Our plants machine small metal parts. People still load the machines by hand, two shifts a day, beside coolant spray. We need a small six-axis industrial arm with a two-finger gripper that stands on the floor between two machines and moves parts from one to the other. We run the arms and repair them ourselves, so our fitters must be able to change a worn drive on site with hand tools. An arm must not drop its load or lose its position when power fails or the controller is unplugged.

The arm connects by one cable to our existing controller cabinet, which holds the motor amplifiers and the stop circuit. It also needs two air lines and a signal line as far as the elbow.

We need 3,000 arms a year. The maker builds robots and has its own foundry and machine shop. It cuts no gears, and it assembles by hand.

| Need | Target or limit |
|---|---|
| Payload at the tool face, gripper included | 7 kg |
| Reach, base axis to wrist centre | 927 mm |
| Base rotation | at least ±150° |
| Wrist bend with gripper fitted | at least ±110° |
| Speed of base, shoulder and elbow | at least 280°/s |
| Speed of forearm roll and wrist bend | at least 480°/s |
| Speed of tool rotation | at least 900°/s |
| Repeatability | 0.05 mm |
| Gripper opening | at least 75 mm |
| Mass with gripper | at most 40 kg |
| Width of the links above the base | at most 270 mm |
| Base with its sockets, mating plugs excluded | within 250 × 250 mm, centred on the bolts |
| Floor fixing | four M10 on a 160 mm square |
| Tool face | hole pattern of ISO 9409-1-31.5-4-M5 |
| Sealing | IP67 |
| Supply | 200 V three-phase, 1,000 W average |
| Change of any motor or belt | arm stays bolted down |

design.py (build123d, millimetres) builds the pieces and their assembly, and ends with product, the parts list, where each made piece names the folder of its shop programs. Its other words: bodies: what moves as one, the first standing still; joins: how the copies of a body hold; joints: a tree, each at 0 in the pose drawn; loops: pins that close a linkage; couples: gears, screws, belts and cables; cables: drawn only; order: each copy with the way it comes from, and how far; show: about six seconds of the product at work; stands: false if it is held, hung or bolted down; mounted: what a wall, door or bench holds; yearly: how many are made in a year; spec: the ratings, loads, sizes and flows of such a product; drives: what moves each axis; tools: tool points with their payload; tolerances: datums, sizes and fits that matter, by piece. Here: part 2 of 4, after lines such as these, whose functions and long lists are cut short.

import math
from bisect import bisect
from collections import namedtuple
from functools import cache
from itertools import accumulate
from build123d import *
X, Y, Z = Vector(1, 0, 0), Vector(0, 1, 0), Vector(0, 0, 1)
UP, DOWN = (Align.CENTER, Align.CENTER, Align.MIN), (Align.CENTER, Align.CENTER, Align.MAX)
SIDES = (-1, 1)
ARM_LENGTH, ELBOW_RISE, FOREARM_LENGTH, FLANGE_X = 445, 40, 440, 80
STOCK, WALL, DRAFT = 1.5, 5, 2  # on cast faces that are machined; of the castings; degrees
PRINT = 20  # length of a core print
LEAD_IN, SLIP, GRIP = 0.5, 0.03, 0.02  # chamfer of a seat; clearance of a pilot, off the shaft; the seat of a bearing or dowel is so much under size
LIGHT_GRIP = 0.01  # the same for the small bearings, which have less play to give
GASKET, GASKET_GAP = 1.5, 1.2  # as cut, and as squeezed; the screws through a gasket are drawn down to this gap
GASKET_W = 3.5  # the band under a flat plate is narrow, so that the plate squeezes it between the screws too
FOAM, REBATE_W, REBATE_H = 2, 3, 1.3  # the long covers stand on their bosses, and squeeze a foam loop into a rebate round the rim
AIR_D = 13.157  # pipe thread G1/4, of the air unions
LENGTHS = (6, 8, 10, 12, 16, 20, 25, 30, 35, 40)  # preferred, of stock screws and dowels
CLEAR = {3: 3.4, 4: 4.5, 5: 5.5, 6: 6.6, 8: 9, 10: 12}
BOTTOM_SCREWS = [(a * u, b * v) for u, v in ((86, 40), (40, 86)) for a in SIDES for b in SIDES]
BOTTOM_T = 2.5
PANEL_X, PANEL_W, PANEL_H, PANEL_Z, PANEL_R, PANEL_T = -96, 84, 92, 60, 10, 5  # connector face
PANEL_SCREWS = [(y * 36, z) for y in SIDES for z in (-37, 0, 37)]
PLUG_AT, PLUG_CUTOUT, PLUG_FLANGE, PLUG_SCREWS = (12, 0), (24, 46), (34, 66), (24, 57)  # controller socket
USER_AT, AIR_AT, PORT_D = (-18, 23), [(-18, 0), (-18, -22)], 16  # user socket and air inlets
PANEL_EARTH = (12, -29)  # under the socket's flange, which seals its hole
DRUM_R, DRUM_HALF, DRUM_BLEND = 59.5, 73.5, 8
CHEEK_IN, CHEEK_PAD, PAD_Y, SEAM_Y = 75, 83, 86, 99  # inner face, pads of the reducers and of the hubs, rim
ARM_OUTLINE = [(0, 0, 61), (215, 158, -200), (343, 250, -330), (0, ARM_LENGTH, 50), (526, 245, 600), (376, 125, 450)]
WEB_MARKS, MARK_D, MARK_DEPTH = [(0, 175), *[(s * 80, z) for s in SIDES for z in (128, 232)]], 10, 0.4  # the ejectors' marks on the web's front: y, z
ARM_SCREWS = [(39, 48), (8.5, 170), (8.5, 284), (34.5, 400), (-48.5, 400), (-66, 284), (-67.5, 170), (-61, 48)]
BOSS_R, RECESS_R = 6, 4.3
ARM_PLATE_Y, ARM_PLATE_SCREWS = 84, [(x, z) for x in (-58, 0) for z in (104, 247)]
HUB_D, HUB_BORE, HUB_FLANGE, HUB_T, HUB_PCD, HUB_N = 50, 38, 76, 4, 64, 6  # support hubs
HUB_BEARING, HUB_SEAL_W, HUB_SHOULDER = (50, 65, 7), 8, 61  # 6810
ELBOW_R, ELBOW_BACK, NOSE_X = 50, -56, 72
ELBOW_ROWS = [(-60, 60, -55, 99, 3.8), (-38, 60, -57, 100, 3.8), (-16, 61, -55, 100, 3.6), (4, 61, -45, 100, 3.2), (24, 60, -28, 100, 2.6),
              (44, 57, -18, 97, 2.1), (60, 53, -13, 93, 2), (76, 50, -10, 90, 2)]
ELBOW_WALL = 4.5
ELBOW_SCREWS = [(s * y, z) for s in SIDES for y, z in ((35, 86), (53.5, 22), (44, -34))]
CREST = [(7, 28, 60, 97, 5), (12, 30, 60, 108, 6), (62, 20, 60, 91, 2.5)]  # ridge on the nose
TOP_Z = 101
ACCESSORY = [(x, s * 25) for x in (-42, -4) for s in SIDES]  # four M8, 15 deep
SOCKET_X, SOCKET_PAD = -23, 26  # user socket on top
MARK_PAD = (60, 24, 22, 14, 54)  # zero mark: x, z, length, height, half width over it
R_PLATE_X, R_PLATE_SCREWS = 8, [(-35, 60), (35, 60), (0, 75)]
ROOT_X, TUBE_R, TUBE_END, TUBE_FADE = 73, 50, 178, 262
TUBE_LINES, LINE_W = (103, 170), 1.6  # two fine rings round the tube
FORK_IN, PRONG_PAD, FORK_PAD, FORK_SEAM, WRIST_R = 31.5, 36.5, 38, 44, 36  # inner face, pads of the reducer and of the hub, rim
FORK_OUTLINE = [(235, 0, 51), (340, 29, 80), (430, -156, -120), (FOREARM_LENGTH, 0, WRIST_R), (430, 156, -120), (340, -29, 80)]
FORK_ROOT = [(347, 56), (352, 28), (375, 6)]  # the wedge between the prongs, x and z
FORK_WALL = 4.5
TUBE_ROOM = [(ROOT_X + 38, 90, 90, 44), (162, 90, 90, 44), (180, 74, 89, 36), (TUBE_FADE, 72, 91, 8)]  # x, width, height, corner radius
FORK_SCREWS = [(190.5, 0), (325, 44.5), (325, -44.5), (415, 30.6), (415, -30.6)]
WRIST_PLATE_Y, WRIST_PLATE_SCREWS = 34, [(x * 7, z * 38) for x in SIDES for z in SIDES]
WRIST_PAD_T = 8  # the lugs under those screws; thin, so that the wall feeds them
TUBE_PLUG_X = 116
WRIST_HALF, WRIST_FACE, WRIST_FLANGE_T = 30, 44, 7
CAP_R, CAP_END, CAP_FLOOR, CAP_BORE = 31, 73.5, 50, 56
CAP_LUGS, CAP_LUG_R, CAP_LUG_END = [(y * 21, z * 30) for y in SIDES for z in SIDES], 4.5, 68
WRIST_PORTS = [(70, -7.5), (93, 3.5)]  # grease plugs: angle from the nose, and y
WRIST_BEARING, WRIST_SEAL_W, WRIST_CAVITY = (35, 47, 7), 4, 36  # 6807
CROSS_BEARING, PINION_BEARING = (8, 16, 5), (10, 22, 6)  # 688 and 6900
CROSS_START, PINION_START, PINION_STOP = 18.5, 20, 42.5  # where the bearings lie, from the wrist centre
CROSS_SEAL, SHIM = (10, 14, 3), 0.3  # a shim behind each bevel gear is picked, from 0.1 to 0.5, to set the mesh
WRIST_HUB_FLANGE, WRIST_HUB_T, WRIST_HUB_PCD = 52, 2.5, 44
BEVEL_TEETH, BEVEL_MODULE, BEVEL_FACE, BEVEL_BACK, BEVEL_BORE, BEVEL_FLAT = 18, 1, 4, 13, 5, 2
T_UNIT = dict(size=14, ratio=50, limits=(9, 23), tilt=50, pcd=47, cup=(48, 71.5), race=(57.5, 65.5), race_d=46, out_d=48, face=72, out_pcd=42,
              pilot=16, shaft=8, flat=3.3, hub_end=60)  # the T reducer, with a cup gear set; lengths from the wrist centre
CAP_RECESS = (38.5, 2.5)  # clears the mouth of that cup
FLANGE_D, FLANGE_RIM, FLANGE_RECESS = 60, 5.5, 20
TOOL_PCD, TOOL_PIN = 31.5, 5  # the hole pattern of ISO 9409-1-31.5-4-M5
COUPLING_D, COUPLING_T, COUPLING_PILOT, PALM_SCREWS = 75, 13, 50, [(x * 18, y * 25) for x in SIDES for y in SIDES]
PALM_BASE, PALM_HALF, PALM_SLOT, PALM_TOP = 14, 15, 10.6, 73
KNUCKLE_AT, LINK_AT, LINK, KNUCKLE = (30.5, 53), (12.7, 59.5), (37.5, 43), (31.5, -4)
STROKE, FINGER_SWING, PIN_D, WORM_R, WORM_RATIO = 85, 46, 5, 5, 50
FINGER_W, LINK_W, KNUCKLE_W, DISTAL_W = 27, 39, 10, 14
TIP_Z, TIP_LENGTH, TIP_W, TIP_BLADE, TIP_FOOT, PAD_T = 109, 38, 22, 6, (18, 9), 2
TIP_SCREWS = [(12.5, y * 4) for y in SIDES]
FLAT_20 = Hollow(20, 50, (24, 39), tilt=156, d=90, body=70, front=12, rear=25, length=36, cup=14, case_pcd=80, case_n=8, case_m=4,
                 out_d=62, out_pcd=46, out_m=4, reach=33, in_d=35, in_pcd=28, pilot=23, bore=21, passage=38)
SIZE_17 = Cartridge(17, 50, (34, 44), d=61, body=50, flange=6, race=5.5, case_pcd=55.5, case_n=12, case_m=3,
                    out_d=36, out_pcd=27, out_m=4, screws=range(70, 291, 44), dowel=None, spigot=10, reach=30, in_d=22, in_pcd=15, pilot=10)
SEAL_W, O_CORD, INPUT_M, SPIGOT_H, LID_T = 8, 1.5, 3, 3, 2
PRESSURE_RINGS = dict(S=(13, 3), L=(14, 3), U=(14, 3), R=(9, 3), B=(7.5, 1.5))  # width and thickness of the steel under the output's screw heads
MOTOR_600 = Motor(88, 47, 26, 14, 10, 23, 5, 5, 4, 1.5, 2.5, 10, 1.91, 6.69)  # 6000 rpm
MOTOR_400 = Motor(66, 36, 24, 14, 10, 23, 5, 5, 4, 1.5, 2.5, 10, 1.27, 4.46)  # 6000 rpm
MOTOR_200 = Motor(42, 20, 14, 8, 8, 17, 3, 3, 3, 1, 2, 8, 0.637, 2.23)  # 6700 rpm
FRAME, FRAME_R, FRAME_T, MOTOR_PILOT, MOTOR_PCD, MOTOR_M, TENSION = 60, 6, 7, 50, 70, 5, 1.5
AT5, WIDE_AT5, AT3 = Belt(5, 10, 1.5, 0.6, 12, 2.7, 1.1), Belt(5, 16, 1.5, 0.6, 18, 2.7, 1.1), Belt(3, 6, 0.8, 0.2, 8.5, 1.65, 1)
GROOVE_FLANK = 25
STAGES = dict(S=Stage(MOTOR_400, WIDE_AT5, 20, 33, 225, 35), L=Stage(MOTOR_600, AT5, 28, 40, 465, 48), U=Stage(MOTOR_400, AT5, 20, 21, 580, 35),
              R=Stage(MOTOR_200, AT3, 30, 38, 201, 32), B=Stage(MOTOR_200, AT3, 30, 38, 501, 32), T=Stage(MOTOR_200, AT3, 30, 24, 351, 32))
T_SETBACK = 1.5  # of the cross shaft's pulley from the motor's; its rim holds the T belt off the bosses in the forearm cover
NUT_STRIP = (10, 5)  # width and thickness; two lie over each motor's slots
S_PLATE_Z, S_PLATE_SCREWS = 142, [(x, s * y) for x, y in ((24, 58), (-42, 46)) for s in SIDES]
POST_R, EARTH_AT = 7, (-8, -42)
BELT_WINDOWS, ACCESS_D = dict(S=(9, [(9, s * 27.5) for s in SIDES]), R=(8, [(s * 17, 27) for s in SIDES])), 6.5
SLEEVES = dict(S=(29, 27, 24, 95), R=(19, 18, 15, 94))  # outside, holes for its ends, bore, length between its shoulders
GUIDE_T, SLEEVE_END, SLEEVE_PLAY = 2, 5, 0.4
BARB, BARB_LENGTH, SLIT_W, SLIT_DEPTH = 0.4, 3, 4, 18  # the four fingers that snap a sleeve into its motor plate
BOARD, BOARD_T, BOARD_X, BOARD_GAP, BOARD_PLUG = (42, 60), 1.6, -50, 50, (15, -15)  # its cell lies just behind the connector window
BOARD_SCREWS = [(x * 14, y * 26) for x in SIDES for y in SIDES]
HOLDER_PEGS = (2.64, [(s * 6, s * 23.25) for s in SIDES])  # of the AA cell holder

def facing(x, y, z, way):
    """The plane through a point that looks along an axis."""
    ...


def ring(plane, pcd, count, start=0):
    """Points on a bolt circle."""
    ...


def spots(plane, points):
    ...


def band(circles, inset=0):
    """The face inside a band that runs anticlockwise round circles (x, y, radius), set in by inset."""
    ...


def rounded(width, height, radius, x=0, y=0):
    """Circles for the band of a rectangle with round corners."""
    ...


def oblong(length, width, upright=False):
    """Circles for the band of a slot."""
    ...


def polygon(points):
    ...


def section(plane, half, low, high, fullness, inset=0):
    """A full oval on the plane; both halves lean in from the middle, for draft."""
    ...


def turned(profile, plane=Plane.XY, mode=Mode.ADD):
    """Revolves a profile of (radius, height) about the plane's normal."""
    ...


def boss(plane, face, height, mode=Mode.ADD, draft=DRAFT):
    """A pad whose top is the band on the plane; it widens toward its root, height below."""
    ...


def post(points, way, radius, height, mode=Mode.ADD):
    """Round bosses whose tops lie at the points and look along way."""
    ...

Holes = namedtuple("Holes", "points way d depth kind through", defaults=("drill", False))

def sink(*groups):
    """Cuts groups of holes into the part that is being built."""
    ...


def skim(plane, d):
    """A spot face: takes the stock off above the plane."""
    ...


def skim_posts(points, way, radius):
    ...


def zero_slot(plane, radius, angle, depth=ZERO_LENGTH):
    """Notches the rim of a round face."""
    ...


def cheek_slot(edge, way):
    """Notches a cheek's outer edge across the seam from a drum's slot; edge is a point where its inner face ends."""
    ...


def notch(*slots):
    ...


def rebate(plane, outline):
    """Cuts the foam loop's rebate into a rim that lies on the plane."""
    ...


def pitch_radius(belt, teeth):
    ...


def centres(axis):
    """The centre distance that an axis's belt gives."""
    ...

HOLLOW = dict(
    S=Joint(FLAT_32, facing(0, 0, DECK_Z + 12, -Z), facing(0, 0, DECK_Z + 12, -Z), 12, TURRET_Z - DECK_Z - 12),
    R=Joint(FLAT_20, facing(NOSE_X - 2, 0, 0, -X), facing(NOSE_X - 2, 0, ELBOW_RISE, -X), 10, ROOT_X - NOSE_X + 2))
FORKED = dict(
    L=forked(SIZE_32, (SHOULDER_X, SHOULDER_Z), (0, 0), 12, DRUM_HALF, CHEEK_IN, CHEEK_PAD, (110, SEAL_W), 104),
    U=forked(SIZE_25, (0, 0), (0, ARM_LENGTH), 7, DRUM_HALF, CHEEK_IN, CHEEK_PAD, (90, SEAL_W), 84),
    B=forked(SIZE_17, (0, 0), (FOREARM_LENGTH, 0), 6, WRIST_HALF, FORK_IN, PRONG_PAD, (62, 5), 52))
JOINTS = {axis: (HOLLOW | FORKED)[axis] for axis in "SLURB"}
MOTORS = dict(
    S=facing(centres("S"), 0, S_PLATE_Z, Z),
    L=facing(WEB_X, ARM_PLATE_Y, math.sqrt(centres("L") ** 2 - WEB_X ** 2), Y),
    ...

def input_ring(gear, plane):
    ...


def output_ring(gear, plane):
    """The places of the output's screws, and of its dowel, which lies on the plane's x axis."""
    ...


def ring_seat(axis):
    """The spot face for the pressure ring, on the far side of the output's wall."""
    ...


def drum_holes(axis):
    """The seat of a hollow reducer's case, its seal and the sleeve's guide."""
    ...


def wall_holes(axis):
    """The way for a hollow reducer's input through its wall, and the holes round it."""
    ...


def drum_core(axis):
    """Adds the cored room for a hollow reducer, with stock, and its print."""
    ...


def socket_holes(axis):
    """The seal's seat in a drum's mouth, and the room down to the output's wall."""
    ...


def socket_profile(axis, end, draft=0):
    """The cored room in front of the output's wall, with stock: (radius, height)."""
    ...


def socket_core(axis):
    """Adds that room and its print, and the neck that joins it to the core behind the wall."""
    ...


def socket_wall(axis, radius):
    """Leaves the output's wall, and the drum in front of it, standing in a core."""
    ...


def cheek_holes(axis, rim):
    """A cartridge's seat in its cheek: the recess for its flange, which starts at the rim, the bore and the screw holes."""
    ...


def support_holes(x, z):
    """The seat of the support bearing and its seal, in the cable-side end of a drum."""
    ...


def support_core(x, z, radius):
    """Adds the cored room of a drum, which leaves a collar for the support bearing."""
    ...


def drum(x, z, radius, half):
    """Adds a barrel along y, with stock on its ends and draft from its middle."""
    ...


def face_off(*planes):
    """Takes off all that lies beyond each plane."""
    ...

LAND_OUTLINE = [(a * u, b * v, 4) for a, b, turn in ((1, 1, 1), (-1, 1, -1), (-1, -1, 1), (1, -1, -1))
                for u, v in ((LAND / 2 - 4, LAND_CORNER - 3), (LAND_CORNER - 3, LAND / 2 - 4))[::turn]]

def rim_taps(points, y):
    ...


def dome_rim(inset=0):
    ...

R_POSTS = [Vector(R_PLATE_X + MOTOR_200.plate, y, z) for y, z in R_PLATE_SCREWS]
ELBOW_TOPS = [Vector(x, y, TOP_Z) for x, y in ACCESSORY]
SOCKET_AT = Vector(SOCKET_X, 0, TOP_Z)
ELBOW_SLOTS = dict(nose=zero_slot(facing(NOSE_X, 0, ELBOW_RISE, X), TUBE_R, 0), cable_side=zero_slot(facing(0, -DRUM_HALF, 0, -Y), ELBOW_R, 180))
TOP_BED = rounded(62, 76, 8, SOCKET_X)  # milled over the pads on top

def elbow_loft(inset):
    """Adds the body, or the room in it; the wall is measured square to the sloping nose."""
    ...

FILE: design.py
@cache
def elbow_skin():
    """A drum on the U axis under a body that narrows to the round nose on the R axis."""
    x, z, length, height, half = MARK_PAD
    with BuildPart() as skin:
        elbow_loft(0)
        face_off(facing(ELBOW_BACK - STOCK, 0, 0, -X), facing(NOSE_X + STOCK, 0, 0, X))
        drum(0, 0, ELBOW_R, DRUM_HALF)
        for along, across in ACCESSORY[1::2]:
            boss(facing(along, 0, TOP_Z + 2 * STOCK, Z), [(0, -across, 7.7), (0.7, 0, 7.7), (0, across, 7.7), (-0.7, 0, 7.7)], 13, draft=8)
        post([SOCKET_AT + Z * 2 * STOCK], Z, SOCKET_PAD / 2, 8)
        face_off(*[Plane((0, 0, TOP_Z + STOCK + 0.5), z_dir=Z.rotate(Axis.X, side)) for side in SIDES])
        loft([section(facing(along, 0, 0, X), *row) for along, *row in CREST], ruled=True)
        boss(facing(x, -half, z, -Y), rounded(length, height, 2), 14, draft=8)
    return skin.part


@cache
def elbow_core():
    wall = JOINTS["R"].seat.offset(JOINTS["R"].wall + 1)
    with BuildPart() as core:
        elbow_loft(ELBOW_WALL)
        face_off(Plane(wall.origin, z_dir=X))
        support_core(0, 0, ELBOW_R - ELBOW_WALL)
        socket_wall("U", ELBOW_R)
        socket_core("U")
        with Locations(Plane(wall.origin - X, z_dir=X)):
            Cylinder(FLAT_20.passage / 2 - STOCK, PRINT + 16, align=UP)
        post([p - X * STOCK for p in R_POSTS], -X, POST_R - 1, wall.origin.X - R_PLATE_X, Mode.SUBTRACT)
        post([Vector(ELBOW_ROWS[0][0], y, z) for y, z in ELBOW_SCREWS], -X, BOSS_R, 18, Mode.SUBTRACT)
        post([p - Z * 23 for p in ELBOW_TOPS], -Z, 7.5, 18, Mode.SUBTRACT)
    return core.part


ELBOW_HOLES = dict(
    behind=[skim_posts(R_POSTS, -X, POST_R - 1), Holes(R_POSTS, -X, 5, 11, "tap"), Holes([Vector(ELBOW_BACK, y, z) for y, z in ELBOW_SCREWS], -X, 4, 9, "tap")],
    nose=[Holes([Vector(NOSE_X, 0, ELBOW_RISE)], X, FLAT_20.out_d, NOSE_X - HOLLOW["R"].seat.origin.X, "bore"), *wall_holes("R")],
    belt_side=socket_holes("U"), cable_side=support_holes(0, 0),
    above=[Holes([SOCKET_AT], Z, PORT_D, 8, "tap", True), Holes(ELBOW_TOPS, Z, 8, 15, "tap")])


def make_elbow_housing():
    with BuildPart() as part:
        add(elbow_skin())
        add(elbow_core(), mode=Mode.SUBTRACT)
        face_off(facing(ELBOW_BACK, 0, 0, -X), facing(NOSE_X, 0, 0, X), *[facing(0, s * DRUM_HALF, 0, Y * s) for s in SIDES])
        extrude(Plane.XY.offset(TOP_Z) * band(TOP_BED), 2 * STOCK, mode=Mode.SUBTRACT)
        sink(*sum(ELBOW_HOLES.values(), []), ring_seat("R"), ring_seat("U"))
        notch(*ELBOW_SLOTS.values())
    return part.part


# ---- Forearm

WRIST_POSTS = {axis: spots(MOTORS[axis], WRIST_PLATE_SCREWS) for axis in "BT"}
WRIST_HUB_FACE = facing(FOREARM_LENGTH, -FORK_PAD, 0, -Y)
TUBE_PLUG = Vector(TUBE_PLUG_X, 0, TUBE_R - 0.5)
FOREARM_SLOTS = dict(root=zero_slot(facing(ROOT_X, 0, 0, -X), TUBE_R, 0), above=cheek_slot((FOREARM_LENGTH, -FORK_IN - 0.5, WRIST_R), Z))


def fork_gap(grow=0):
    """The room between the prongs."""
    root = [(x - grow * 1.3, z) for x, z in FORK_ROOT]
    end = FOREARM_LENGTH + WRIST_R + 10
    outline = [(end, root[0][1]), *root, *[(x, -z) for x, z in root[::-1]], (end, -root[0][1])]
    half, tall = FORK_IN + grow, root[0][1] + 1
    lean = tall * math.tan(math.radians(0.7))
    across = [(s * y, s * z) for s in SIDES for y, z in ((half + lean, -tall), (half, 0), (half + lean, tall))]
    return Solid.extrude(facing(0, 2 * half, 0, -Y) * polygon(outline), Y * -4 * half) & Solid.extrude(facing(0, 0, 0, X) * polygon(across), X * (end + 1))


@cache
def forearm_skin():
    """A tube that blends into a box for the wrist motors and ends in a fork."""
    with BuildPart() as skin:
        with Locations(facing(ROOT_X - STOCK, 0, 0, X)):
            Cylinder(TUBE_R, TUBE_END - ROOT_X + STOCK, align=UP)
        for x in TUBE_LINES:
            turned([(TUBE_R - MARK_DEPTH, 0), (TUBE_R + MARK_DEPTH, -LINE_W), (TUBE_R + MARK_DEPTH, LINE_W)], facing(x, 0, 0, X), Mode.SUBTRACT)
        blend = [rounded(2 * TUBE_R - 0.4, 2 * TUBE_R - 0.4, TUBE_R - 0.5), rounded(2 * FORK_SEAM - 4, 2 * FORK_OUTLINE[0][2] - 0.6, 9)]
        loft([facing(x, 0, 0, X) * band(outline) for x, outline in zip((TUBE_END, TUBE_FADE), blend)], ruled=True)
        extrude(facing(0, 0, 0, -Y) * band(FORK_OUTLINE), FORK_SEAM + STOCK, both=True)
        add(fork_gap(), mode=Mode.SUBTRACT)
    return skin.part


@cache
def forearm_core():
    rim = FORK_SEAM + STOCK
    with BuildPart() as core:
        loft([facing(x, 0, 0, X) * band(rounded(*size)) for x, *size in TUBE_ROOM], ruled=True)
        extrude(facing(0, 0, 0, -Y) * band(FORK_OUTLINE, FORK_WALL), TUBE_R + 1, both=True)
        add(fork_gap(FORK_WALL), mode=Mode.SUBTRACT)
        post([TUBE_PLUG - Z * 8], -Z, 6.5, 7, Mode.SUBTRACT)
        drum_core("R")
        with Locations(facing(ROOT_X + 30, 0, 0, X)):
            Cylinder(FLAT_20.body / 2 - STOCK, 12, align=UP)
        pads = [(FORK_PAD, WRIST_HUB_FLANGE / 2 + 0.5, WRIST_BEARING[0]), (PRONG_PAD, SIZE_17.d / 2 + 3, SIZE_17.body)]
        for side, axis, (pad, radius, bore) in zip(SIDES, "TB", pads):
            post([Vector(x, side * (TUBE_R + 2), z) for x, z in FORK_SCREWS], Y * side, BOSS_R - 1, TUBE_R + 1.5 - FORK_IN, Mode.SUBTRACT)
            post([Vector(FOREARM_LENGTH, side * (pad + STOCK), 0)], Y * side, radius, 5, Mode.SUBTRACT)
            at = MOTORS[axis].origin
            for s in SIDES:
                boss(facing(at.X, at.Y + side * STOCK, s * 41, Y * side), rounded(24, 16, 4), WRIST_PAD_T + STOCK, Mode.SUBTRACT)
            with Locations(facing(FOREARM_LENGTH, side * FORK_IN, 0, Y * side)):
                Cylinder(bore / 2 - STOCK, rim - FORK_IN, align=UP)
    return core.part


PRONG_BORE = Holes([WRIST_HUB_FACE.origin], -Y, WRIST_BEARING[0], FORK_PAD - FORK_IN, "bore", True)
FOREARM_HOLES = dict(
    root=drum_holes("R"),
    belt_side=[*cheek_holes("B", FORK_SEAM), rim_taps(FORK_SCREWS, FORK_SEAM), Holes(WRIST_POSTS["B"], Y, 4, WRIST_PAD_T, "tap", True)],
    bevel_side=[skim(WRIST_HUB_FACE, WRIST_HUB_FLANGE + 2), PRONG_BORE,
                Holes(ring(WRIST_HUB_FACE, WRIST_HUB_PCD, 4), -Y, 3, FORK_PAD - FORK_IN, "tap", True), rim_taps(FORK_SCREWS, -FORK_SEAM),
                Holes(WRIST_POSTS["T"], -Y, 4, WRIST_PAD_T, "tap", True)],
    above=[skim(Plane(TUBE_PLUG), 12), Holes([TUBE_PLUG], Z, 6, 8, "tap", True)])
PLATE_BED = rounded(28, 88, 5)  # milled over the wrist motors' pads


def make_forearm():
    with BuildPart() as part:
        add(forearm_skin())
        add(forearm_core(), mode=Mode.SUBTRACT)
        face_off(facing(ROOT_X, 0, 0, -X))
        for side, axis in zip(SIDES, "TB"):
            extrude(facing(0, side * FORK_SEAM, 0, Y * side) * band(FORK_OUTLINE, -0.5), 10, mode=Mode.SUBTRACT)
            rebate(facing(0, side * FORK_SEAM, 0, -Y), FORK_OUTLINE)
            extrude(MOTORS[axis] * band(PLATE_BED), 2 * STOCK, mode=Mode.SUBTRACT)
        sink(*sum(FOREARM_HOLES.values(), []))
        notch(*FOREARM_SLOTS.values())
    return part.part


# ---- Wrist

WRIST_PLUGS = [(way * (WRIST_R - 2) + Y * y, way) for way, y in ((X.rotate(Axis.Y, -angle), y) for angle, y in WRIST_PORTS)]
WRIST_WALL_Y = FORKED["B"].drum.origin.Y - FORKED["B"].wall
WRIST_SLOT = zero_slot(facing(0, -WRIST_HALF, 0, -Y), WRIST_R, 90)
NOSE_OUTLINE = [(0, 0, CAP_R - 0.2), (*CAP_LUGS[3], CAP_LUG_R), (0, -25, 60), (*CAP_LUGS[1], CAP_LUG_R), (0, 0, CAP_R - 0.2), (*CAP_LUGS[0], CAP_LUG_R),
                (0, 25, 60), (*CAP_LUGS[2], CAP_LUG_R)]


@cache
def wrist_skin():
    """A drum on the B axis with a neck that flares into the flange for the cap."""
    with BuildPart() as skin:
        drum(0, 0, WRIST_R, WRIST_HALF)
        loft([facing(x, 0, 0, X) * band(NOSE_OUTLINE, inset)
              for x, inset in ((10, 3.5), (WRIST_FACE - WRIST_FLANGE_T - 5, 3), (WRIST_FACE - WRIST_FLANGE_T, 0), (WRIST_FACE + 2 * STOCK, 0))], ruled=True)
        for side in SIDES:
            face_off(Plane((WRIST_FACE + STOCK + 0.8, 0, 0), z_dir=X.rotate(Axis.Z, side * 1.5)))
    return skin.part


@cache
def wrist_room(side):
    """Cored from one end of the drum to the output's wall."""
    end, floor = -WRIST_HALF - STOCK, WRIST_WALL_Y - STOCK
    shoulder = end + WRIST_SEAL_W + WRIST_BEARING[2]
    seat, waist = (d / 2 - STOCK for d in (WRIST_BEARING[1], WRIST_CAVITY))
    with BuildPart() as room:
        if side > 0:
            turned([*socket_profile("B", STOCK, 0.4), (0, STOCK)], FORKED["B"].drum)
        else:
            turned([(0, floor), (waist - 0.8, floor), (waist, shoulder), (seat - 0.5, shoulder), (seat, end), (0, end)], facing(0, 0, 0, Y))
    return room.part


WRIST_HOLES = dict(
    belt_side=socket_holes("B"),
    bevel_side=[Holes([-Y * WRIST_HALF], -Y, WRIST_BEARING[1] - GRIP, WRIST_SEAL_W + WRIST_BEARING[2], "bore"),
                Holes([-Y * WRIST_HALF], -Y, WRIST_BEARING[1] - 4, WRIST_SEAL_W + WRIST_BEARING[2] + 1.5, "flat"),
                Holes([-Y * WRIST_HALF], -Y, WRIST_CAVITY, WRIST_HALF + WRIST_WALL_Y, "flat")],
    nose=[Holes([X * WRIST_FACE], X, PINION_BEARING[1] - 2, WRIST_FACE - 4.5, "drill"),
          Holes([X * WRIST_FACE], X, PINION_BEARING[1] - LIGHT_GRIP, WRIST_FACE - PINION_START, "bore"),
          Holes([Vector(WRIST_FACE, y, z) for y, z in CAP_LUGS], X, 3, 7, "tap")])
WRIST_PLUG_HOLES = [[Holes([p + way * 3], way, 9, 3, "flat"), Holes([p], way, 4, 7, "tap"),
                     Holes([p], way, 3.3, WRIST_R - WRIST_CAVITY / 2 - 1.5, "drill", True)] for p, way in WRIST_PLUGS]


def make_wrist_body():
    rooms = [wrist_room(side) for side in SIDES]
    with BuildPart() as part:
        add(wrist_skin())
        add(rooms, mode=Mode.SUBTRACT)
        face_off(facing(WRIST_FACE, 0, 0, X))
        sink(*[skim(facing(0, s * WRIST_HALF, 0, Y * s), 2 * WRIST_R + 2) for s in SIDES], *sum([*WRIST_HOLES.values(), *WRIST_PLUG_HOLES], []))
        notch(WRIST_SLOT)
    return part.part


@cache
def cap_skin():
    """A cup along z, with four lugs; z is measured from the wrist centre."""
    back = PINION_STOP - STOCK
    with BuildPart() as skin:
        turned([(0, back), (CAP_R - 0.1, back), (CAP_R, WRIST_FACE), (CAP_R - 0.5, CAP_END + STOCK), (0, CAP_END + STOCK)])
        for x, y in CAP_LUGS:
            lug = [(x, y, CAP_LUG_R), (x * 0.6, y * 0.6, CAP_LUG_R + 4)]
            loft([Plane.XY.offset(z) * band(lug, inset) for z, inset in ((back, 0.1), (WRIST_FACE, 0), (CAP_LUG_END, 0.45))], ruled=True)
    return skin.part


@cache
def cap_room():
    wide, hole = CAP_BORE / 2 - STOCK, PINION_BEARING[1] / 2 - 1.5 - STOCK
    with BuildPart() as room:
        turned([(0, PINION_STOP - STOCK), (hole - 0.4, PINION_STOP - STOCK), (hole, CAP_FLOOR + STOCK), (wide - 0.8, CAP_FLOOR + STOCK),
                (wide, CAP_END + STOCK), (0, CAP_END + STOCK)])
    return room.part


T_CASE_SCREWS = ring(Plane.XY.offset(WRIST_FACE), T_UNIT["pcd"], 6)
CAP_HOLES = dict(
    front=[Holes([Z * CAP_END], Z, CAP_BORE, CAP_END - CAP_FLOOR, "bore"), Holes([Z * CAP_FLOOR], Z, *CAP_RECESS, "flat"),
           Holes([Z * CAP_FLOOR], Z, PINION_BEARING[1] - 3, CAP_FLOOR - PINION_STOP + STOCK, "flat", True)],
    behind=[Holes(T_CASE_SCREWS, -Z, 6, 3.3, "flat"), Holes(T_CASE_SCREWS, -Z, CLEAR[3], CAP_FLOOR - WRIST_FACE, "drill", True),
            Holes([Vector(x, y, WRIST_FACE) for x, y in CAP_LUGS], -Z, CLEAR[3], CAP_LUG_END - WRIST_FACE + 0.1, "drill", True)])
CAP_SPIGOT = PINION_BEARING[1] - SLIP
CAP_SLOT = zero_slot(Plane.XY.offset(CAP_END), CAP_R + 0.5, 0)


def make_wrist_cap():
    with BuildPart() as part:
        add(cap_skin())
        add(cap_room(), mode=Mode.SUBTRACT)
        face_off(facing(0, 0, CAP_END, Z), facing(0, 0, PINION_STOP, -Z))
        turned([(CAP_SPIGOT / 2, PINION_STOP - 1), (50, PINION_STOP - 1), (50, WRIST_FACE), (CAP_SPIGOT / 2, WRIST_FACE)], mode=Mode.SUBTRACT)
        sink(*sum(CAP_HOLES.values(), []))
        notch(CAP_SLOT)
    return part.part


# ---- Gaskets and plates

def gasket(outside, inside, screws):
    """Adds a flat frame with an eye at each screw."""
    with BuildSketch() as frame:
        add(inside)
        with Locations(*screws):
            Circle(BOSS_R - 0.5, mode=Mode.SUBTRACT)
    with BuildSketch() as sheet:
        add(outside)
        add(frame.sketch, mode=Mode.SUBTRACT)
        with Locations(*screws):
            Circle(4.3 / 2, mode=Mode.SUBTRACT)
    extrude(sheet.sketch, GASKET, dir=Z)


def foam_loop(outline):
    """Adds a loop of closed-cell foam that lies in a rim's rebate, outside the cover's screws."""
    extrude(band(outline, 0.1) - band(outline, REBATE_W - 0.2), FOAM, dir=Z)


def make_arm_gasket():
    with BuildPart() as part:
        foam_loop(ARM_OUTLINE)
    return part.part


def make_forearm_gasket():
    with BuildPart() as part:
        foam_loop(FORK_OUTLINE)
    return part.part


def make_elbow_gasket():
    with BuildPart() as part:
        gasket(dome_rim(0.3), dome_rim(ELBOW_WALL), ELBOW_SCREWS)
    return part.part


def make_bottom_gasket():
    with BuildPart() as part:
        gasket(band(LAND_OUTLINE), band(LAND_OUTLINE, GASKET_W), BOTTOM_SCREWS)
    return part.part


def make_panel_gasket():
    outline = rounded(PANEL_W, PANEL_H, PANEL_R)
    with BuildPart() as part:
        gasket(band(outline), band(outline, GASKET_W), PANEL_SCREWS)
    return part.part


def plate(outline, thickness, *openings):
    """Adds a flat plate; an opening is a diameter and its places."""
    extrude(band(outline), thickness, dir=Z)
    sink(*[Holes([Vector(x, y, thickness) for x, y in places], Z, d, thickness) for d, places in openings])


def motor_slots(x, y, way, thickness):
    """Cuts the slots in which a motor slides along way to tension its belt."""
    along = Vector(way).normalized() * TENSION
    for p, d in [(Vector(x, y), MOTOR_PILOT + 0.4), *[(p, CLEAR[MOTOR_M]) for p in ring(facing(x, y, 0, Z), MOTOR_PCD, 4, 45)]]:
        extrude(band([(p.X + s * along.X, p.Y + s * along.Y, d / 2) for s in SIDES]), thickness, dir=Z, mode=Mode.SUBTRACT)


CORNER = MOTOR_PCD / 2 * math.sqrt(0.5)  # a motor's screws lie this far from its middle, each way
PLUG_TAPS = [(PLUG_AT[0] + a * PLUG_SCREWS[0] / 2, PLUG_AT[1] + b * PLUG_SCREWS[1] / 2) for a in SIDES for b in SIDES]
BOARD_TAPS = [(BOARD_X + x, y) for x, y in BOARD_SCREWS]
PANEL_TAPS = [(3, PLUG_TAPS), (4, [PANEL_EARTH]), (PORT_D, [USER_AT]), (AIR_D, AIR_AT)]


def belt_openings(axis, frame):
    """The windows and access holes in the S or R motor plate, which lies on the frame."""
    screws = [frame.to_local_coords(p) for p in input_ring(HOLLOW[axis].gear, HOLLOW[axis].seat)]
    return BELT_WINDOWS[axis], (ACCESS_D, [(p.X, p.Y) for p in screws])


def make_bottom_plate():
    with BuildPart() as part:
        plate(LAND_OUTLINE, BOTTOM_T, (CLEAR[4], BOTTOM_SCREWS))
    return part.part


def make_connector_plate():
    with BuildPart() as part:
        plate(rounded(PANEL_W, PANEL_H, PANEL_R), PANEL_T, (CLEAR[4], PANEL_SCREWS), *PANEL_TAPS)
        extrude(band(rounded(*PLUG_CUTOUT, 3, *PLUG_AT)), PANEL_T, dir=Z, mode=Mode.SUBTRACT)
    return part.part


def make_s_motor_plate():
    x = MOTORS["S"].origin.X
    half = [(x + CORNER, CORNER, 6.3), (*S_PLATE_SCREWS[1], POST_R), (*S_PLATE_SCREWS[3], POST_R), (*BOARD_TAPS[1], 6)]
    with BuildPart() as part:
        plate(half + [(u, -v, r) for u, v, r in half[::-1]], MOTOR_400.plate, (CLEAR[5], S_PLATE_SCREWS), (SLEEVES["S"][1], [(0, 0)]), (3, BOARD_TAPS),
              (4, [EARTH_AT]), *belt_openings("S", Plane.XY))
        motor_slots(x, 0, X, MOTOR_400.plate)
    return part.part


def make_arm_motor_plate():
    """Carries the L and U motors; its y runs down the arm."""
    screws = [(x, -z) for x, z in ARM_PLATE_SCREWS]
    with BuildPart() as part:
        plate([(*screws[k], 6.3) for k in (3, 2, 0, 1)], MOTOR_600.plate, (CLEAR[5], screws))
        with Locations(*[(x, -z) for x, z in (ARM_SCREWS[1], ARM_SCREWS[6])]):
            Cylinder(BOSS_R + 0.8, MOTOR_600.plate, align=UP, mode=Mode.SUBTRACT)  # clears the cover's bosses
        for axis in "LU":
            at, to = MOTORS[axis].origin, JOINTS[axis].seat.origin
            motor_slots(at.X, -at.Z, (to.X - at.X, at.Z - to.Z), MOTOR_600.plate)
    return part.part


def make_r_motor_plate():
    z = MOTORS["R"].origin.Z
    waist = (CORNER + 16, ELBOW_RISE + 3, -10)  # passes the U reducer
    outline = [(CORNER, z - CORNER - 1, 6), waist, *[(*R_PLATE_SCREWS[k], 6) for k in (1, 2, 0)], (-CORNER, z - CORNER - 1, 6)]
    with BuildPart() as part:
        plate(outline, MOTOR_200.plate, (CLEAR[5], R_PLATE_SCREWS), (SLEEVES["R"][1], [(0, ELBOW_RISE)]),
              *belt_openings("R", facing(0, 0, 0, X)))
        motor_slots(0, z, Y, MOTOR_200.plate)
    return part.part


def make_wrist_motor_plate():
    half = [(CORNER, -CORNER, 6.5), (CORNER, CORNER, 6.5), (*WRIST_PLATE_SCREWS[3], 4.8), (*WRIST_PLATE_SCREWS[1], 4.8)]
    with BuildPart() as part:
        plate(half + [(-u, -v, r) for u, v, r in half], MOTOR_200.plate, (CLEAR[4], WRIST_PLATE_SCREWS))
        motor_slots(0, 0, X, MOTOR_200.plate)
    return part.part


STRIP_TAPS = Holes([Vector(s * CORNER, 0, NUT_STRIP[1]) for s in SIDES], Z, MOTOR_M, NUT_STRIP[1], "tap", True)


def make_nut_strip():
    """Takes two of a motor's screws, so that its belt is tensioned from the motor's side with one key."""
    with BuildPart() as part:
        plate(oblong(2 * CORNER + NUT_STRIP[0], NUT_STRIP[0]), NUT_STRIP[1])
        sink(STRIP_TAPS)
    return part.part


def earth_tap(axis):
    """The turret has no motor to earth it, so L's pressure ring is a full disc that takes a lug."""
    thickness = PRESSURE_RINGS[axis][1]
    return [Holes([Z * thickness], Z, 4, thickness, "tap", True)] if axis == "L" else []


def make_pressure_ring(axis):
    """Spreads the load of the output's screw heads over the cast wall. B's is open, for the bevel pinion."""
    gear, (width, thickness) = JOINTS[axis].gear, PRESSURE_RINGS[axis]
    screws = output_ring(gear, Plane.XY.offset(thickness))[0]
    with BuildPart() as part:
        with BuildSketch():
            if axis == "B":
                SlotArc(Edge.make_circle(gear.out_pcd / 2, start_angle=gear.screws[0], end_angle=gear.screws[-1]), width)
            else:
                Circle((gear.out_pcd + width) / 2)
                if not earth_tap(axis):
                    Circle((gear.out_pcd - width) / 2, mode=Mode.SUBTRACT)
        extrude(amount=thickness)
        sink(Holes(screws, Z, CLEAR[gear.out_m], thickness), *earth_tap(axis))
    return part.part

def make_guide(axis):
    """Lies behind a hollow reducer and carries the far end of its sleeve."""
    with BuildPart() as part:
        Cylinder((JOINTS[axis].gear.body - SLEEVE_PLAY) / 2, GUIDE_T, align=UP)
        Cylinder(SLEEVES[axis][1] / 2, GUIDE_T, align=UP, mode=Mode.SUBTRACT)
    return part.part


def make_backup_board():
    """Keeps the absolute encoders counting while the controller is off."""
    with BuildPart() as part:
        plate(rounded(*BOARD, 2), BOARD_T, (3.2, BOARD_SCREWS), HOLDER_PEGS)
    return part.part


# ---- Pulleys

def belt_height(axis):
    """The middle of the belt above the motor's flange."""
    motor, belt = STAGES[axis][:2]
    return motor.shoulder + motor.rim + belt.face / 2


def tip_radius(belt, teeth):
    return pitch_radius(belt, teeth) - belt.line


def keyway_top(motor):
    return motor.shaft / 2 + 0.46 * motor.key


def root_radius(belt, count):
    return tip_radius(belt, count) - belt.depth


def toothed_section(belt, count):
    """The section of AT toothed bar: flat floors, on which the belt's teeth bear, straight flanks and round tips."""
    foot, flank = Vector(root_radius(belt, count), belt.floor / 2), X.rotate(Axis.Z, GROOVE_FLANK)
    tip = X.rotate(Axis.Z, 180 / count) * tip_radius(belt, count)
    corner = foot + flank * ((tip - foot).dot(tip) / flank.dot(tip))
    top = corner - flank * (tip - corner).length
    across = lambda p: Vector(p.X, -p.Y)
    next_top = across(top).rotate(Axis.Z, 360 / count)
    groove = [Edge.make_line(a, b) for a, b in ((across(top), across(foot)), (across(foot), foot), (foot, top))]
    return Face(Wire([e.rotate(Axis.Z, 360 * k / count) for k in range(count) for e in [*groove, Edge.make_three_point_arc(top, tip, next_top)]]))


def teeth(belt, count, z):
    extrude(Plane.XY.offset(z) * toothed_section(belt, count), belt.face, dir=Z)


def keyed_bore(motor, height, play=0):
    Cylinder(motor.shaft / 2 + play, height, align=UP, mode=Mode.SUBTRACT)
    Box(keyway_top(motor) + play, motor.key + 2 * play, height, align=(Align.MIN, Align.CENTER, Align.MIN), mode=Mode.SUBTRACT)


KEY = (2, 2, 6)  # DIN 6885, in the cross shaft
KEYED = {axis: (stage.motor, stage.belt, stage.pinion) for axis, stage in STAGES.items()} | dict(cross=(MOTOR_200._replace(key=KEY[0]), AT3, STAGES["T"].wheel))


def make_keyed_pulley(which):
    shaft, belt, count = KEYED[which]
    with BuildPart() as part:
        teeth(belt, count, 0)
        keyed_bore(shaft, belt.face)
    return part.part


def make_inner_rim(axis):
    stage = STAGES[axis]
    with BuildPart() as part:
        Cylinder(stage.rim / 2, stage.motor.rim, align=UP)
        keyed_bore(stage.motor, stage.motor.rim, 0.1)
    return part.part


def make_outer_rim(axis):
    """Also the shaft's end washer: it bridges the pulley's bore, and clamps the pulley."""
    stage = STAGES[axis]
    with BuildPart() as part:
        Cylinder(stage.rim / 2, stage.motor.outer_rim, align=UP)
        Cylinder(CLEAR[stage.motor.end_m] / 2, stage.motor.outer_rim, align=UP, mode=Mode.SUBTRACT)
    return part.part


def input_face(axis):
    return JOINTS[axis].seat.offset(JOINTS[axis].gear.reach)


def input_length(axis):
    """From a reducer's input flange to the far face of its pulley."""
    return input_face(axis).to_local_coords(MOTORS[axis].offset(belt_height(axis)).origin).Z + STAGES[axis].belt.face / 2


def input_holes(axis):
    length = input_length(axis)
    return Holes(input_ring(JOINTS[axis].gear, Plane.XY.offset(length)), Z, CLEAR[INPUT_M], length, "drill", True)


def input_hub(axis):
    """A pulley's turned outline from its spigot to the teeth: (radius, height)."""
    stage, gear = STAGES[axis], JOINTS[axis].gear
    spigot, hub = (gear.pilot - SLIP) / 2, min(gear.in_d / 2 - 0.5, round(root_radius(stage.belt, stage.wheel) - 0.3, 1))
    return [(spigot - 0.3, -1.5), (spigot, -1.2), (spigot, 0), (hub, 0), (hub, input_length(axis) - stage.belt.face)]


def pulley_bore(axis):
    return HOLLOW[axis].gear.bore if axis in HOLLOW else 0


def make_input_pulley(axis):
    stage, bore, hub = STAGES[axis], pulley_bore(axis), input_hub(axis)
    with BuildPart() as part:
        turned([(0, hub[0][1]), *hub, (0, hub[-1][1])])
        teeth(stage.belt, stage.wheel, hub[-1][1])
        sink(input_holes(axis))
        if bore:
            sink(Holes([Z * input_length(axis)], Z, bore, input_length(axis) + 2))
    return part.part


def make_belt(axis):
    """From the motor, along +x, to the driven pulley; its teeth are left off"""
    _, belt, pinion, wheel, _, _ = STAGES[axis]
    loop = [(0, 0, tip_radius(belt, pinion)), (centres(axis), 0, tip_radius(belt, wheel))]
    with BuildPart() as part:
        extrude(band(loop, -belt.back), belt.width / 2, both=True)
        extrude(band(loop), belt.width / 2, both=True, mode=Mode.SUBTRACT)
    return part.part


# ---- Turned pieces. Each outline is (radius, height), outside first, from the low end up.

def chamfered(d, z, way, size=LEAD_IN):
    """Two points that break the end of a shaft at z; way is the direction in which the shaft runs on."""
    return [(d / 2 - size, z), (d / 2, z + way * size)][::way]


HUB_REACH = PAD_Y - DRUM_HALF + HUB_SEAL_W + 1 + HUB_BEARING[2]
HUB_OUTSIDE = [*chamfered(HUB_D - SLIP, -HUB_REACH, 1, 1), ((HUB_D - SLIP) / 2, 0), (HUB_FLANGE / 2, 0), *chamfered(HUB_FLANGE, HUB_T, -1)]
HUB_INSIDE = [(HUB_BORE / 2 + 2, -HUB_REACH), (HUB_BORE / 2, 2 - HUB_REACH), (HUB_BORE / 2, HUB_T - 2), (HUB_BORE / 2 + 2, HUB_T)]
HUB_HOLES = Holes(ring(Plane.XY.offset(HUB_T), HUB_PCD, HUB_N), Z, CLEAR[4], HUB_T, "drill", True)


def make_support_hub():
    """Carries the cable-side bearing of the L or U joint and leads the harness through it."""
    with BuildPart() as part:
        turned(HUB_OUTSIDE + HUB_INSIDE[::-1])
        sink(HUB_HOLES)
    return part.part


CROSS_STOP = FORK_PAD + WRIST_HUB_T
WRIST_HUB_OUTSIDE = [*chamfered(WRIST_BEARING[0] - SLIP, CROSS_START, 1), ((WRIST_BEARING[0] - SLIP) / 2, FORK_PAD), (WRIST_HUB_FLANGE / 2, FORK_PAD),
                     (WRIST_HUB_FLANGE / 2, CROSS_STOP)]
WRIST_HUB_INSIDE = [((CROSS_BEARING[1] - LIGHT_GRIP) / 2 + r, z) for r, z in (
    (0.3, CROSS_START), (0, CROSS_START + 0.3), (0, CROSS_START + CROSS_BEARING[2]), (-1, CROSS_START + CROSS_BEARING[2]),
    (-1, CROSS_STOP - CROSS_BEARING[2]), (0, CROSS_STOP - CROSS_BEARING[2]), (0, CROSS_STOP - 0.3), (0.3, CROSS_STOP))]
WRIST_HUB_HOLES = Holes(ring(Plane.XY.offset(CROSS_STOP), WRIST_HUB_PCD, 4), Z, CLEAR[3], WRIST_HUB_T, "drill", True)


def make_wrist_hub():
    """Carries the wrist's support bearing outside and the cross shaft's bearings and seal inside."""
    with BuildPart() as part:
        turned(WRIST_HUB_OUTSIDE + WRIST_HUB_INSIDE[::-1])
        sink(WRIST_HUB_HOLES)
    return part.part


def sleeve_neck(axis):
    """Diameter and length of the groove that the motor plate lies in."""
    return SLEEVES[axis][1] - SLEEVE_PLAY, STAGES[axis].motor.plate + 0.3


def sleeve_outlines(axis):
    """Outside, before it is grooved, and inside; the shoulder that faces the motor plate lies on z = 0."""
    (d, hole, bore, length), (end, neck) = SLEEVES[axis], sleeve_neck(axis)
    low, high, barb = -neck - BARB_LENGTH, length + SLEEVE_END, hole / 2 + BARB
    outside = [(end / 2 - 0.2, low), (barb, -neck - 0.5), (barb, -1), (d / 2, -0.5), (d / 2, length), (end / 2, length), *chamfered(end, high, -1)]
    return outside, [(bore / 2 + 0.3, low), (bore / 2, low + 1), (bore / 2, high - 1), (bore / 2 + 0.3, high)]


def make_sleeve(axis):
    """Keeps the harness off a reducer's fast input shaft; it snaps into the motor plate, and its far end runs in the guide."""
    (outside, inside), (end, neck), d = sleeve_outlines(axis), sleeve_neck(axis), SLEEVES[axis][0]
    with BuildPart() as part:
        turned(outside + inside[::-1])
        turned([(end / 2, -neck), (d / 2, -neck), (d / 2, 0), (end / 2, 0)], mode=Mode.SUBTRACT)
        with Locations((0, 0, outside[0][1])), PolarLocations(0, 2, angular_range=180):
            Box(d + 2, SLIT_W, SLIT_DEPTH, align=UP, mode=Mode.SUBTRACT)
    return part.part


CROSS_PULLEY_Z = WRIST_PLATE_Y + MOTOR_200.shoulder + MOTOR_200.rim - T_SETBACK
CROSS_END = CROSS_PULLEY_Z + AT3.face - 0.5
CROSS_GAP, PINION_GAP = CROSS_STOP - CROSS_START - 2 * CROSS_BEARING[2], PINION_STOP - PINION_START - 2 * PINION_BEARING[2]
# Bore, outside and length. The cross spacer is the seal's track; the outer one takes the pressing force past the pinion bearings' balls.
SPACERS = dict(cross=(8.1, CROSS_SEAL[0], CROSS_GAP), pulley=(8.2, 10.5, CROSS_PULLEY_Z - CROSS_STOP), pinion=(10.1, 12.5, PINION_GAP),
               outer=(19, PINION_BEARING[1] - 0.1, PINION_GAP))
SHIMS = dict(Cross=(CROSS_BEARING[0], 10, SHIM), Pinion=(PINION_BEARING[0], 13, SHIM))


def make_spacer(which):
    bore, outside, length = SPACERS[which]
    with BuildPart() as part:
        Cylinder(outside / 2, length, align=UP)
        Cylinder(bore / 2, length, align=UP, mode=Mode.SUBTRACT)
    return part.part


BEVEL_FRONT = 7
GEAR_SEAT = [*chamfered(BEVEL_BORE + GRIP, BEVEL_FRONT, 1, 0.3), ((BEVEL_BORE + GRIP) / 2, BEVEL_BACK)]
CROSS_OUTSIDE = [*GEAR_SEAT, (5.25, BEVEL_BACK), (5.25, CROSS_START - SHIM), (CROSS_BEARING[0] / 2, CROSS_START - SHIM),
                 *chamfered(CROSS_BEARING[0], CROSS_END, -1)]
PINION_END = T_UNIT["hub_end"] - 0.5
PINION_OUTSIDE = [*GEAR_SEAT, (6.5, BEVEL_BACK), (6.5, PINION_START - SHIM), (PINION_BEARING[0] / 2, PINION_START - SHIM),
                  *chamfered(PINION_BEARING[0], PINION_STOP - 0.5, -1),
                  ((T_UNIT["shaft"] - SLIP) / 2, PINION_STOP - 0.5), *chamfered(T_UNIT["shaft"] - SLIP, PINION_END, -1)]
KEY_Z, KEY_FLOOR = CROSS_PULLEY_Z + 3.8, 2.8
PINION_FLAT_Z = PINION_STOP + 3


def flat(distance, start, end, mode=Mode.SUBTRACT):
    with Locations((distance, 0, start)):
        Box(3, 10, end - start, align=(Align.MIN, Align.CENTER, Align.MIN), mode=mode)


def end_tap(z):
    return Holes([Z * z], Z, 3, 8, "tap")


def bevel_shaft(outside):
    """Adds a shaft with a flatted seat for a bevel gear and a tapped far end."""
    turned([(0, outside[0][1]), *outside, (0, outside[-1][1])])
    flat(BEVEL_FLAT, BEVEL_FRONT, BEVEL_BACK - 0.5)
    sink(end_tap(outside[-1][1]))


def make_cross_shaft():
    """Lies on the B axis and brings the T drive into the wrist."""
    with BuildPart() as part:
        bevel_shaft(CROSS_OUTSIDE)
        extrude(facing(KEY_FLOOR, 0, KEY_Z, X) * band(oblong(KEY[2], KEY[0], True)), KEY[1], mode=Mode.SUBTRACT)
    return part.part


def make_pinion_shaft():
    with BuildPart() as part:
        bevel_shaft(PINION_OUTSIDE)
        flat(T_UNIT["flat"], PINION_FLAT_Z, PINION_END)
    return part.part


BEVEL_R = BEVEL_MODULE * BEVEL_TEETH / 2
BEVEL_CONE = BEVEL_R * math.sqrt(2)


def involute_half(teeth, module, radius, backlash=0):
    """Half the angle that a 20 degree tooth spans at a radius."""
    pitch, pressure = module * teeth / 2, math.radians(20)
    roll = math.acos(min(pitch * math.cos(pressure) / radius, 1))
    return (math.pi * module / 2 - backlash) / (2 * pitch) + math.tan(pressure) - pressure - math.tan(roll) + roll


def toothed(flank, teeth, z=0):
    """A toothed outline from one flank of (radius, half angle), root to tip; a tooth lies on +x."""
    edges = []
    for k in range(teeth):
        at = lambda r, turn: Vector(r * math.cos(math.tau * k / teeth + turn), r * math.sin(math.tau * k / teeth + turn), z)
        rise, fall = [at(r, -t) for r, t in flank], [at(r, t) for r, t in flank[::-1]]
        edges += [Edge.make_three_point_arc(*rise), Edge.make_three_point_arc(rise[-1], at(flank[-1][0], 0), fall[0]), Edge.make_three_point_arc(*fall),
                  Edge.make_line(fall[-1], at(flank[0][0], math.tau / teeth - flank[0][1]))]
    return Face(Wire(edges))


def on_back_cone(height, share=1):
    """Radius and height of a point so far above the pitch circle; share scales it toward the cone's apex."""
    return (BEVEL_R + height * math.sqrt(0.5)) * share, (BEVEL_R - height * math.sqrt(0.5)) * share


def bevel_bore(start, length):
    with BuildSketch(Plane.XY.offset(start)) as hole:
        Circle(BEVEL_BORE / 2)
        with Locations((BEVEL_FLAT + 0.02, 0)):
            Rectangle(3, 10, align=(Align.MIN, Align.CENTER), mode=Mode.SUBTRACT)
    return Solid.extrude(hole.sketch.face(), Z * length)


def make_bevel_gear():
    """One of a lapped mitre pair, with its cone's apex at the origin."""
    toe, root, tip = 1 - BEVEL_FACE / BEVEL_CONE, -1.25 * BEVEL_MODULE, BEVEL_MODULE
    flank = []
    for height in (root, 0, tip):
        r, z = on_back_cone(height)
        flank.append((r / z, involute_half(2 * BEVEL_CONE / BEVEL_MODULE, BEVEL_MODULE, BEVEL_CONE + height, 0.08) * math.sqrt(2)))
    with BuildPart() as part:
        loft([toothed([(r * z, t) for r, t in flank], BEVEL_TEETH, z) for z in (5, BEVEL_BACK)], ruled=True)
        heel = on_back_cone(root - 1)
        turned([(0, BEVEL_FRONT), (2 * BEVEL_R * toe - BEVEL_FRONT, BEVEL_FRONT), on_back_cone(tip + 0.5, toe), on_back_cone(tip + 0.5), heel, (6, heel[1]),
                (6, BEVEL_BACK), (0, BEVEL_BACK)], mode=Mode.INTERSECT)
        add(bevel_bore(BEVEL_FRONT, BEVEL_BACK - BEVEL_FRONT), mode=Mode.SUBTRACT)
        with Locations((0, 0, BEVEL_BACK)):
            Cone(BEVEL_BORE / 2, BEVEL_BORE / 2 + 0.6, 0.6, align=DOWN, mode=Mode.SUBTRACT)
    return part.part


FLANGE_T = FLANGE_X - T_UNIT["face"]
FLANGE_OUTSIDE = [*chamfered(T_UNIT["pilot"] - SLIP, -FLANGE_T - 2, 1), ((T_UNIT["pilot"] - SLIP) / 2, -FLANGE_T), (T_UNIT["out_d"] / 2, -FLANGE_T),
                  (T_UNIT["out_d"] / 2, -FLANGE_RIM),
                  (FLANGE_D / 2, -FLANGE_RIM), *chamfered(FLANGE_D, 0, -1)]
FLANGE_SCREWS = ring(Plane.XY, T_UNIT["out_pcd"], 8, 22.5)
TOOL_SCREWS, TOOL_DOWEL = ring(Plane.XY, TOOL_PCD, 4, 45), ring(Plane.XY, TOOL_PCD, 1)
FLANGE_HOLES = [Holes([Vector()], Z, FLANGE_RECESS, 5, "bore"), Holes(FLANGE_SCREWS, Z, 6, 3.5, "flat"),
                Holes(FLANGE_SCREWS, Z, CLEAR[3], FLANGE_T, "drill", True),
                Holes(TOOL_SCREWS, Z, 5, FLANGE_T, "tap", True), Holes(TOOL_DOWEL, Z, TOOL_PIN, FLANGE_T, "ream", True)]
FLANGE_SLOT = zero_slot(Plane.XY, FLANGE_D / 2 + 0.5, 90, FLANGE_RIM + 0.3)


def make_tool_flange():
    with BuildPart() as part:
        turned([(0, FLANGE_OUTSIDE[0][1]), *FLANGE_OUTSIDE, (0, 0)])
        sink(*FLANGE_HOLES)
        notch(FLANGE_SLOT)
    return part.part


COUPLING_OUTSIDE = [*chamfered(FLANGE_RECESS - SLIP, -3, 1), ((FLANGE_RECESS - SLIP) / 2, 0), *chamfered(COUPLING_D, 0, 1, 1),
                    *chamfered(COUPLING_D, COUPLING_T, -1)]
COUPLING_SEAT = 6
COUPLING_HOLES = [Holes([Z * COUPLING_T], Z, COUPLING_PILOT, 2, "bore"),
                  Holes([p + Z * COUPLING_T for p in TOOL_SCREWS], Z, 10, COUPLING_T - COUPLING_SEAT, "flat"),
                  Holes([p + Z * COUPLING_T for p in TOOL_SCREWS], Z, CLEAR[5], COUPLING_T, "drill", True),
                  Holes([p + Z * (COUPLING_T - 2) for p in TOOL_DOWEL], Z, TOOL_PIN - GRIP, COUPLING_T - 2, "ream", True),
                  Holes([Vector(x, y, COUPLING_T) for x, y in PALM_SCREWS], Z, 5, COUPLING_T, "tap", True)]


def make_coupling():
    with BuildPart() as part:
        turned([(0, COUPLING_OUTSIDE[0][1]), *COUPLING_OUTSIDE, (0, COUPLING_T)])
        sink(*COUPLING_HOLES)
    return part.part


# ---- Gripper: a bought unit, drawn for the right-hand finger, with made tips. It grips parallel only

ACROSS = facing(0, 0, 0, -Y)
ELBOW_PIN, OUTER_PIN, INNER_PIN = [(a[0] + b[0], a[1] + b[1]) for a, b in ((KNUCKLE_AT, KNUCKLE), (KNUCKLE_AT, LINK), (LINK_AT, LINK))]
TIP_X = STROKE / 2 + PAD_T
TIP_PROFILE = [(0, 0), (TIP_FOOT[0], 0), (TIP_FOOT[0], TIP_FOOT[1]), (TIP_BLADE, TIP_FOOT[1]), (TIP_BLADE, TIP_LENGTH - 3), (TIP_BLADE - 3, TIP_LENGTH),
               (0, TIP_LENGTH)]
TIP_HOLES = [Holes([Vector(x, y, TIP_FOOT[1]) for x, y in TIP_SCREWS], Z, 6, 3.5, "flat"),
             Holes([Vector(x, y, TIP_FOOT[1]) for x, y in TIP_SCREWS], Z, CLEAR[3], TIP_FOOT[1], "drill", True)]
DISTAL_TAPS = Holes([Vector(TIP_X + x, y, TIP_Z) for x, y in TIP_SCREWS], Z, 3, 6, "tap")
GLAND_AT = Vector(0, COUPLING_D / 2 + 5, PALM_BASE / 2)


def link(outline, width, mode=Mode.ADD):
    extrude(ACROSS * band(outline), width / 2, both=True, mode=mode)


def pin_holes(points, play=0):
    sink(Holes([Vector(x, LINK_W, z) for x, z in points], Y, PIN_D + play, 2 * LINK_W))


def side_holes(points, width, d):
    sink(*[Holes([Vector(x, s * width / 2, z) for x, z in points], Y * s, d, 2) for s in SIDES])


STUB = 14  # the inner links' pins stop short of the worm sectors


def make_pin(length):
    with BuildPart() as part:
        turned([(0, -length / 2), *chamfered(PIN_D, -length / 2, 1), *chamfered(PIN_D, length / 2, -1), (0, length / 2)])
    return part.part


def make_palm():
    x, z = KNUCKLE_AT
    half = [(27, PALM_BASE, 5), (57, 30, -27.5), (x, z, 7), (9, PALM_TOP - 6, 6)]
    with BuildPart() as part:
        turned([(0, -1.8), (COUPLING_PILOT / 2 - SLIP, -1.8), (COUPLING_PILOT / 2 - SLIP, 0), *chamfered(COUPLING_D, 0, 1),
                *chamfered(COUPLING_D, PALM_BASE, -1, 1.5), (0, PALM_BASE)])
        link(half + [(-u, v, r) for u, v, r in half[::-1]], 2 * PALM_HALF)
        extrude(ACROSS * polygon([(s * u, v) for s in SIDES for u, v in [(45, 27), (45, 80), (9, 80), (9, 68)][::s]]), PALM_SLOT / 2, both=True,
                mode=Mode.SUBTRACT)
        post([GLAND_AT], Y, 4, 7)
        seats = [Vector(u, v, PALM_BASE) for u, v in PALM_SCREWS]
        sink(Holes(seats, Z, 9.5, 6), Holes(seats, Z, CLEAR[5], PALM_BASE), Holes([Z * 25], Z, 24, 23), Holes([Z * 28], Z, 2 * WORM_R + 0.4, 4))
        pin_holes([(s * u, v) for u, v in (KNUCKLE_AT, LINK_AT) for s in SIDES])
    return part.part


def make_palm_pad():
    with BuildPart() as part:
        extrude(Plane.XY.offset(PALM_TOP) * band(rounded(22, 2 * PALM_HALF - 2, 3)), 2)
        sink(Holes([Vector(x * 7, y * 9.5, PALM_TOP + 2) for x in SIDES for y in SIDES], Z, 5, 1))
    return part.part


def make_gripper_motor():
    with BuildPart() as part:
        turned([(0, 2), (12, 2), (12, 25), (WORM_R + 0.1, 25), (WORM_R + 0.1, 5), (0, 5)])
    return part.part


def make_worm():
    with BuildPart() as part:
        turned([(0, 5.1), (WORM_R, 5.1), (WORM_R, 67.8), (0, 67.8)])
    return part.part


def make_knuckle():
    """Its sector meshes with the worm."""
    x, z = KNUCKLE_AT
    rim = [Vector(x, z) + Vector(x - WORM_R - 0.2, 0).rotate(Axis.Z, turn) for turn in (140, 162, 184)]
    with BuildPart() as part:
        link([(x, z, 6), (*ELBOW_PIN, 5)], KNUCKLE_W)
        sector = Face(Wire([Edge.make_line((x, z), rim[0]), Edge.make_three_point_arc(*rim), Edge.make_line(rim[-1], (x, z))]))
        extrude(ACROSS * sector, KNUCKLE_W / 2, both=True)
        pin_holes([KNUCKLE_AT], 0.06)
        pin_holes([ELBOW_PIN])
    return part.part


def make_outer_finger():
    with BuildPart() as part:
        link([(*ELBOW_PIN, 6.5), (ELBOW_PIN[0] + 6, ELBOW_PIN[1] + 9, 6), (*OUTER_PIN, 5.5)], FINGER_W)
        link([(*KNUCKLE_AT, 6), (*ELBOW_PIN, 5)], KNUCKLE_W, Mode.SUBTRACT)
        link([(*OUTER_PIN, 8), (*INNER_PIN, 9)], DISTAL_W + 0.4, Mode.SUBTRACT)
        pin_holes([ELBOW_PIN, OUTER_PIN])
        side_holes([(ELBOW_PIN[0] + 1.5, ELBOW_PIN[1] + 7.5)], FINGER_W, 4)
    return part.part


def make_inner_link():
    (x, z), (u, v) = LINK_AT, LINK
    with BuildPart() as part:
        link([(x, z, 5.5), (*INNER_PIN, 5.5)], LINK_W)
        for near, far in ((-0.2, 0.27), (0.85, 1.2)):
            link([(x + u * t, z + v * t, 7) for t in (near, far)], 2 * PALM_HALF + 0.4, Mode.SUBTRACT)
        pin_holes([LINK_AT], 0.06)
        pin_holes([INNER_PIN])
        side_holes([(x + u * t, z + v * t) for t in (0.3, 0.45)], LINK_W, 2.5)
    return part.part


def make_distal_link():
    with BuildPart() as part:
        link([(*OUTER_PIN, 5), (TIP_X + TIP_FOOT[0] - 2, TIP_Z - 2, 2), (TIP_X + 2.5, TIP_Z - 2, 2), (*INNER_PIN, 5)], DISTAL_W)
        with Locations(facing(INNER_PIN[0], 0, INNER_PIN[1], Y)):
            Cylinder(4.5, 2 * PALM_HALF)
        pin_holes([OUTER_PIN, INNER_PIN], 0.06)
        sink(DISTAL_TAPS)
    return part.part


def make_fingertip():
    with BuildPart() as part:
        with BuildSketch(Plane.XZ) as side:
            Polygon(*TIP_PROFILE, align=None)
            fillet([v for v in side.vertices() if (v.X, v.Y) == TIP_PROFILE[3]], 3.5)
        extrude(amount=TIP_W / 2, both=True)
        sink(*TIP_HOLES)
    return part.part


def make_finger_pad():
    with BuildPart() as part:
        extrude(band(rounded(TIP_W, TIP_LENGTH - 1, 2)), PAD_T, dir=Z)
    return part.part


# ---- Bought drive units

def stock_length(most):
    return max(n for n in LENGTHS if n <= most)


def case_screw(axis):
    """Length of a case's screws, and the height of their seats above the output face. No head stands out of a cartridge, where the belt runs."""
    gear = JOINTS[axis].gear
    if axis in FORKED:
        length = stock_length(1.6 * FORKED[axis].cheek)
        return length, min(gear.reach - gear.flange - FORKED[axis].cheek + 0.5 + length, gear.reach - gear.case_m)
    length = stock_length(gear.rear - gear.front + gear.case_m - 0.5)
    return length, length - gear.rear - 2 * gear.case_m


def o_ring_at(axis):
    """The height of a case's O-ring above the output face."""
    gear = JOINTS[axis].gear
    return gear.reach - gear.flange - FORKED[axis].cheek / 2 - 0.3 if axis in FORKED else -gear.rear - 3.5


def o_ring_groove(axis):
    """Four points of a case's outline, from below."""
    r, z = JOINTS[axis].gear.body / 2, o_ring_at(axis)
    return [(r - SLIP / 2, z - 1.05), (r - 1.25, z - 1.05), (r - 1.25, z + 1.05), (r - SLIP / 2, z + 1.05)]


def cup_radius(size):
    return round(1.27 * size, 1)
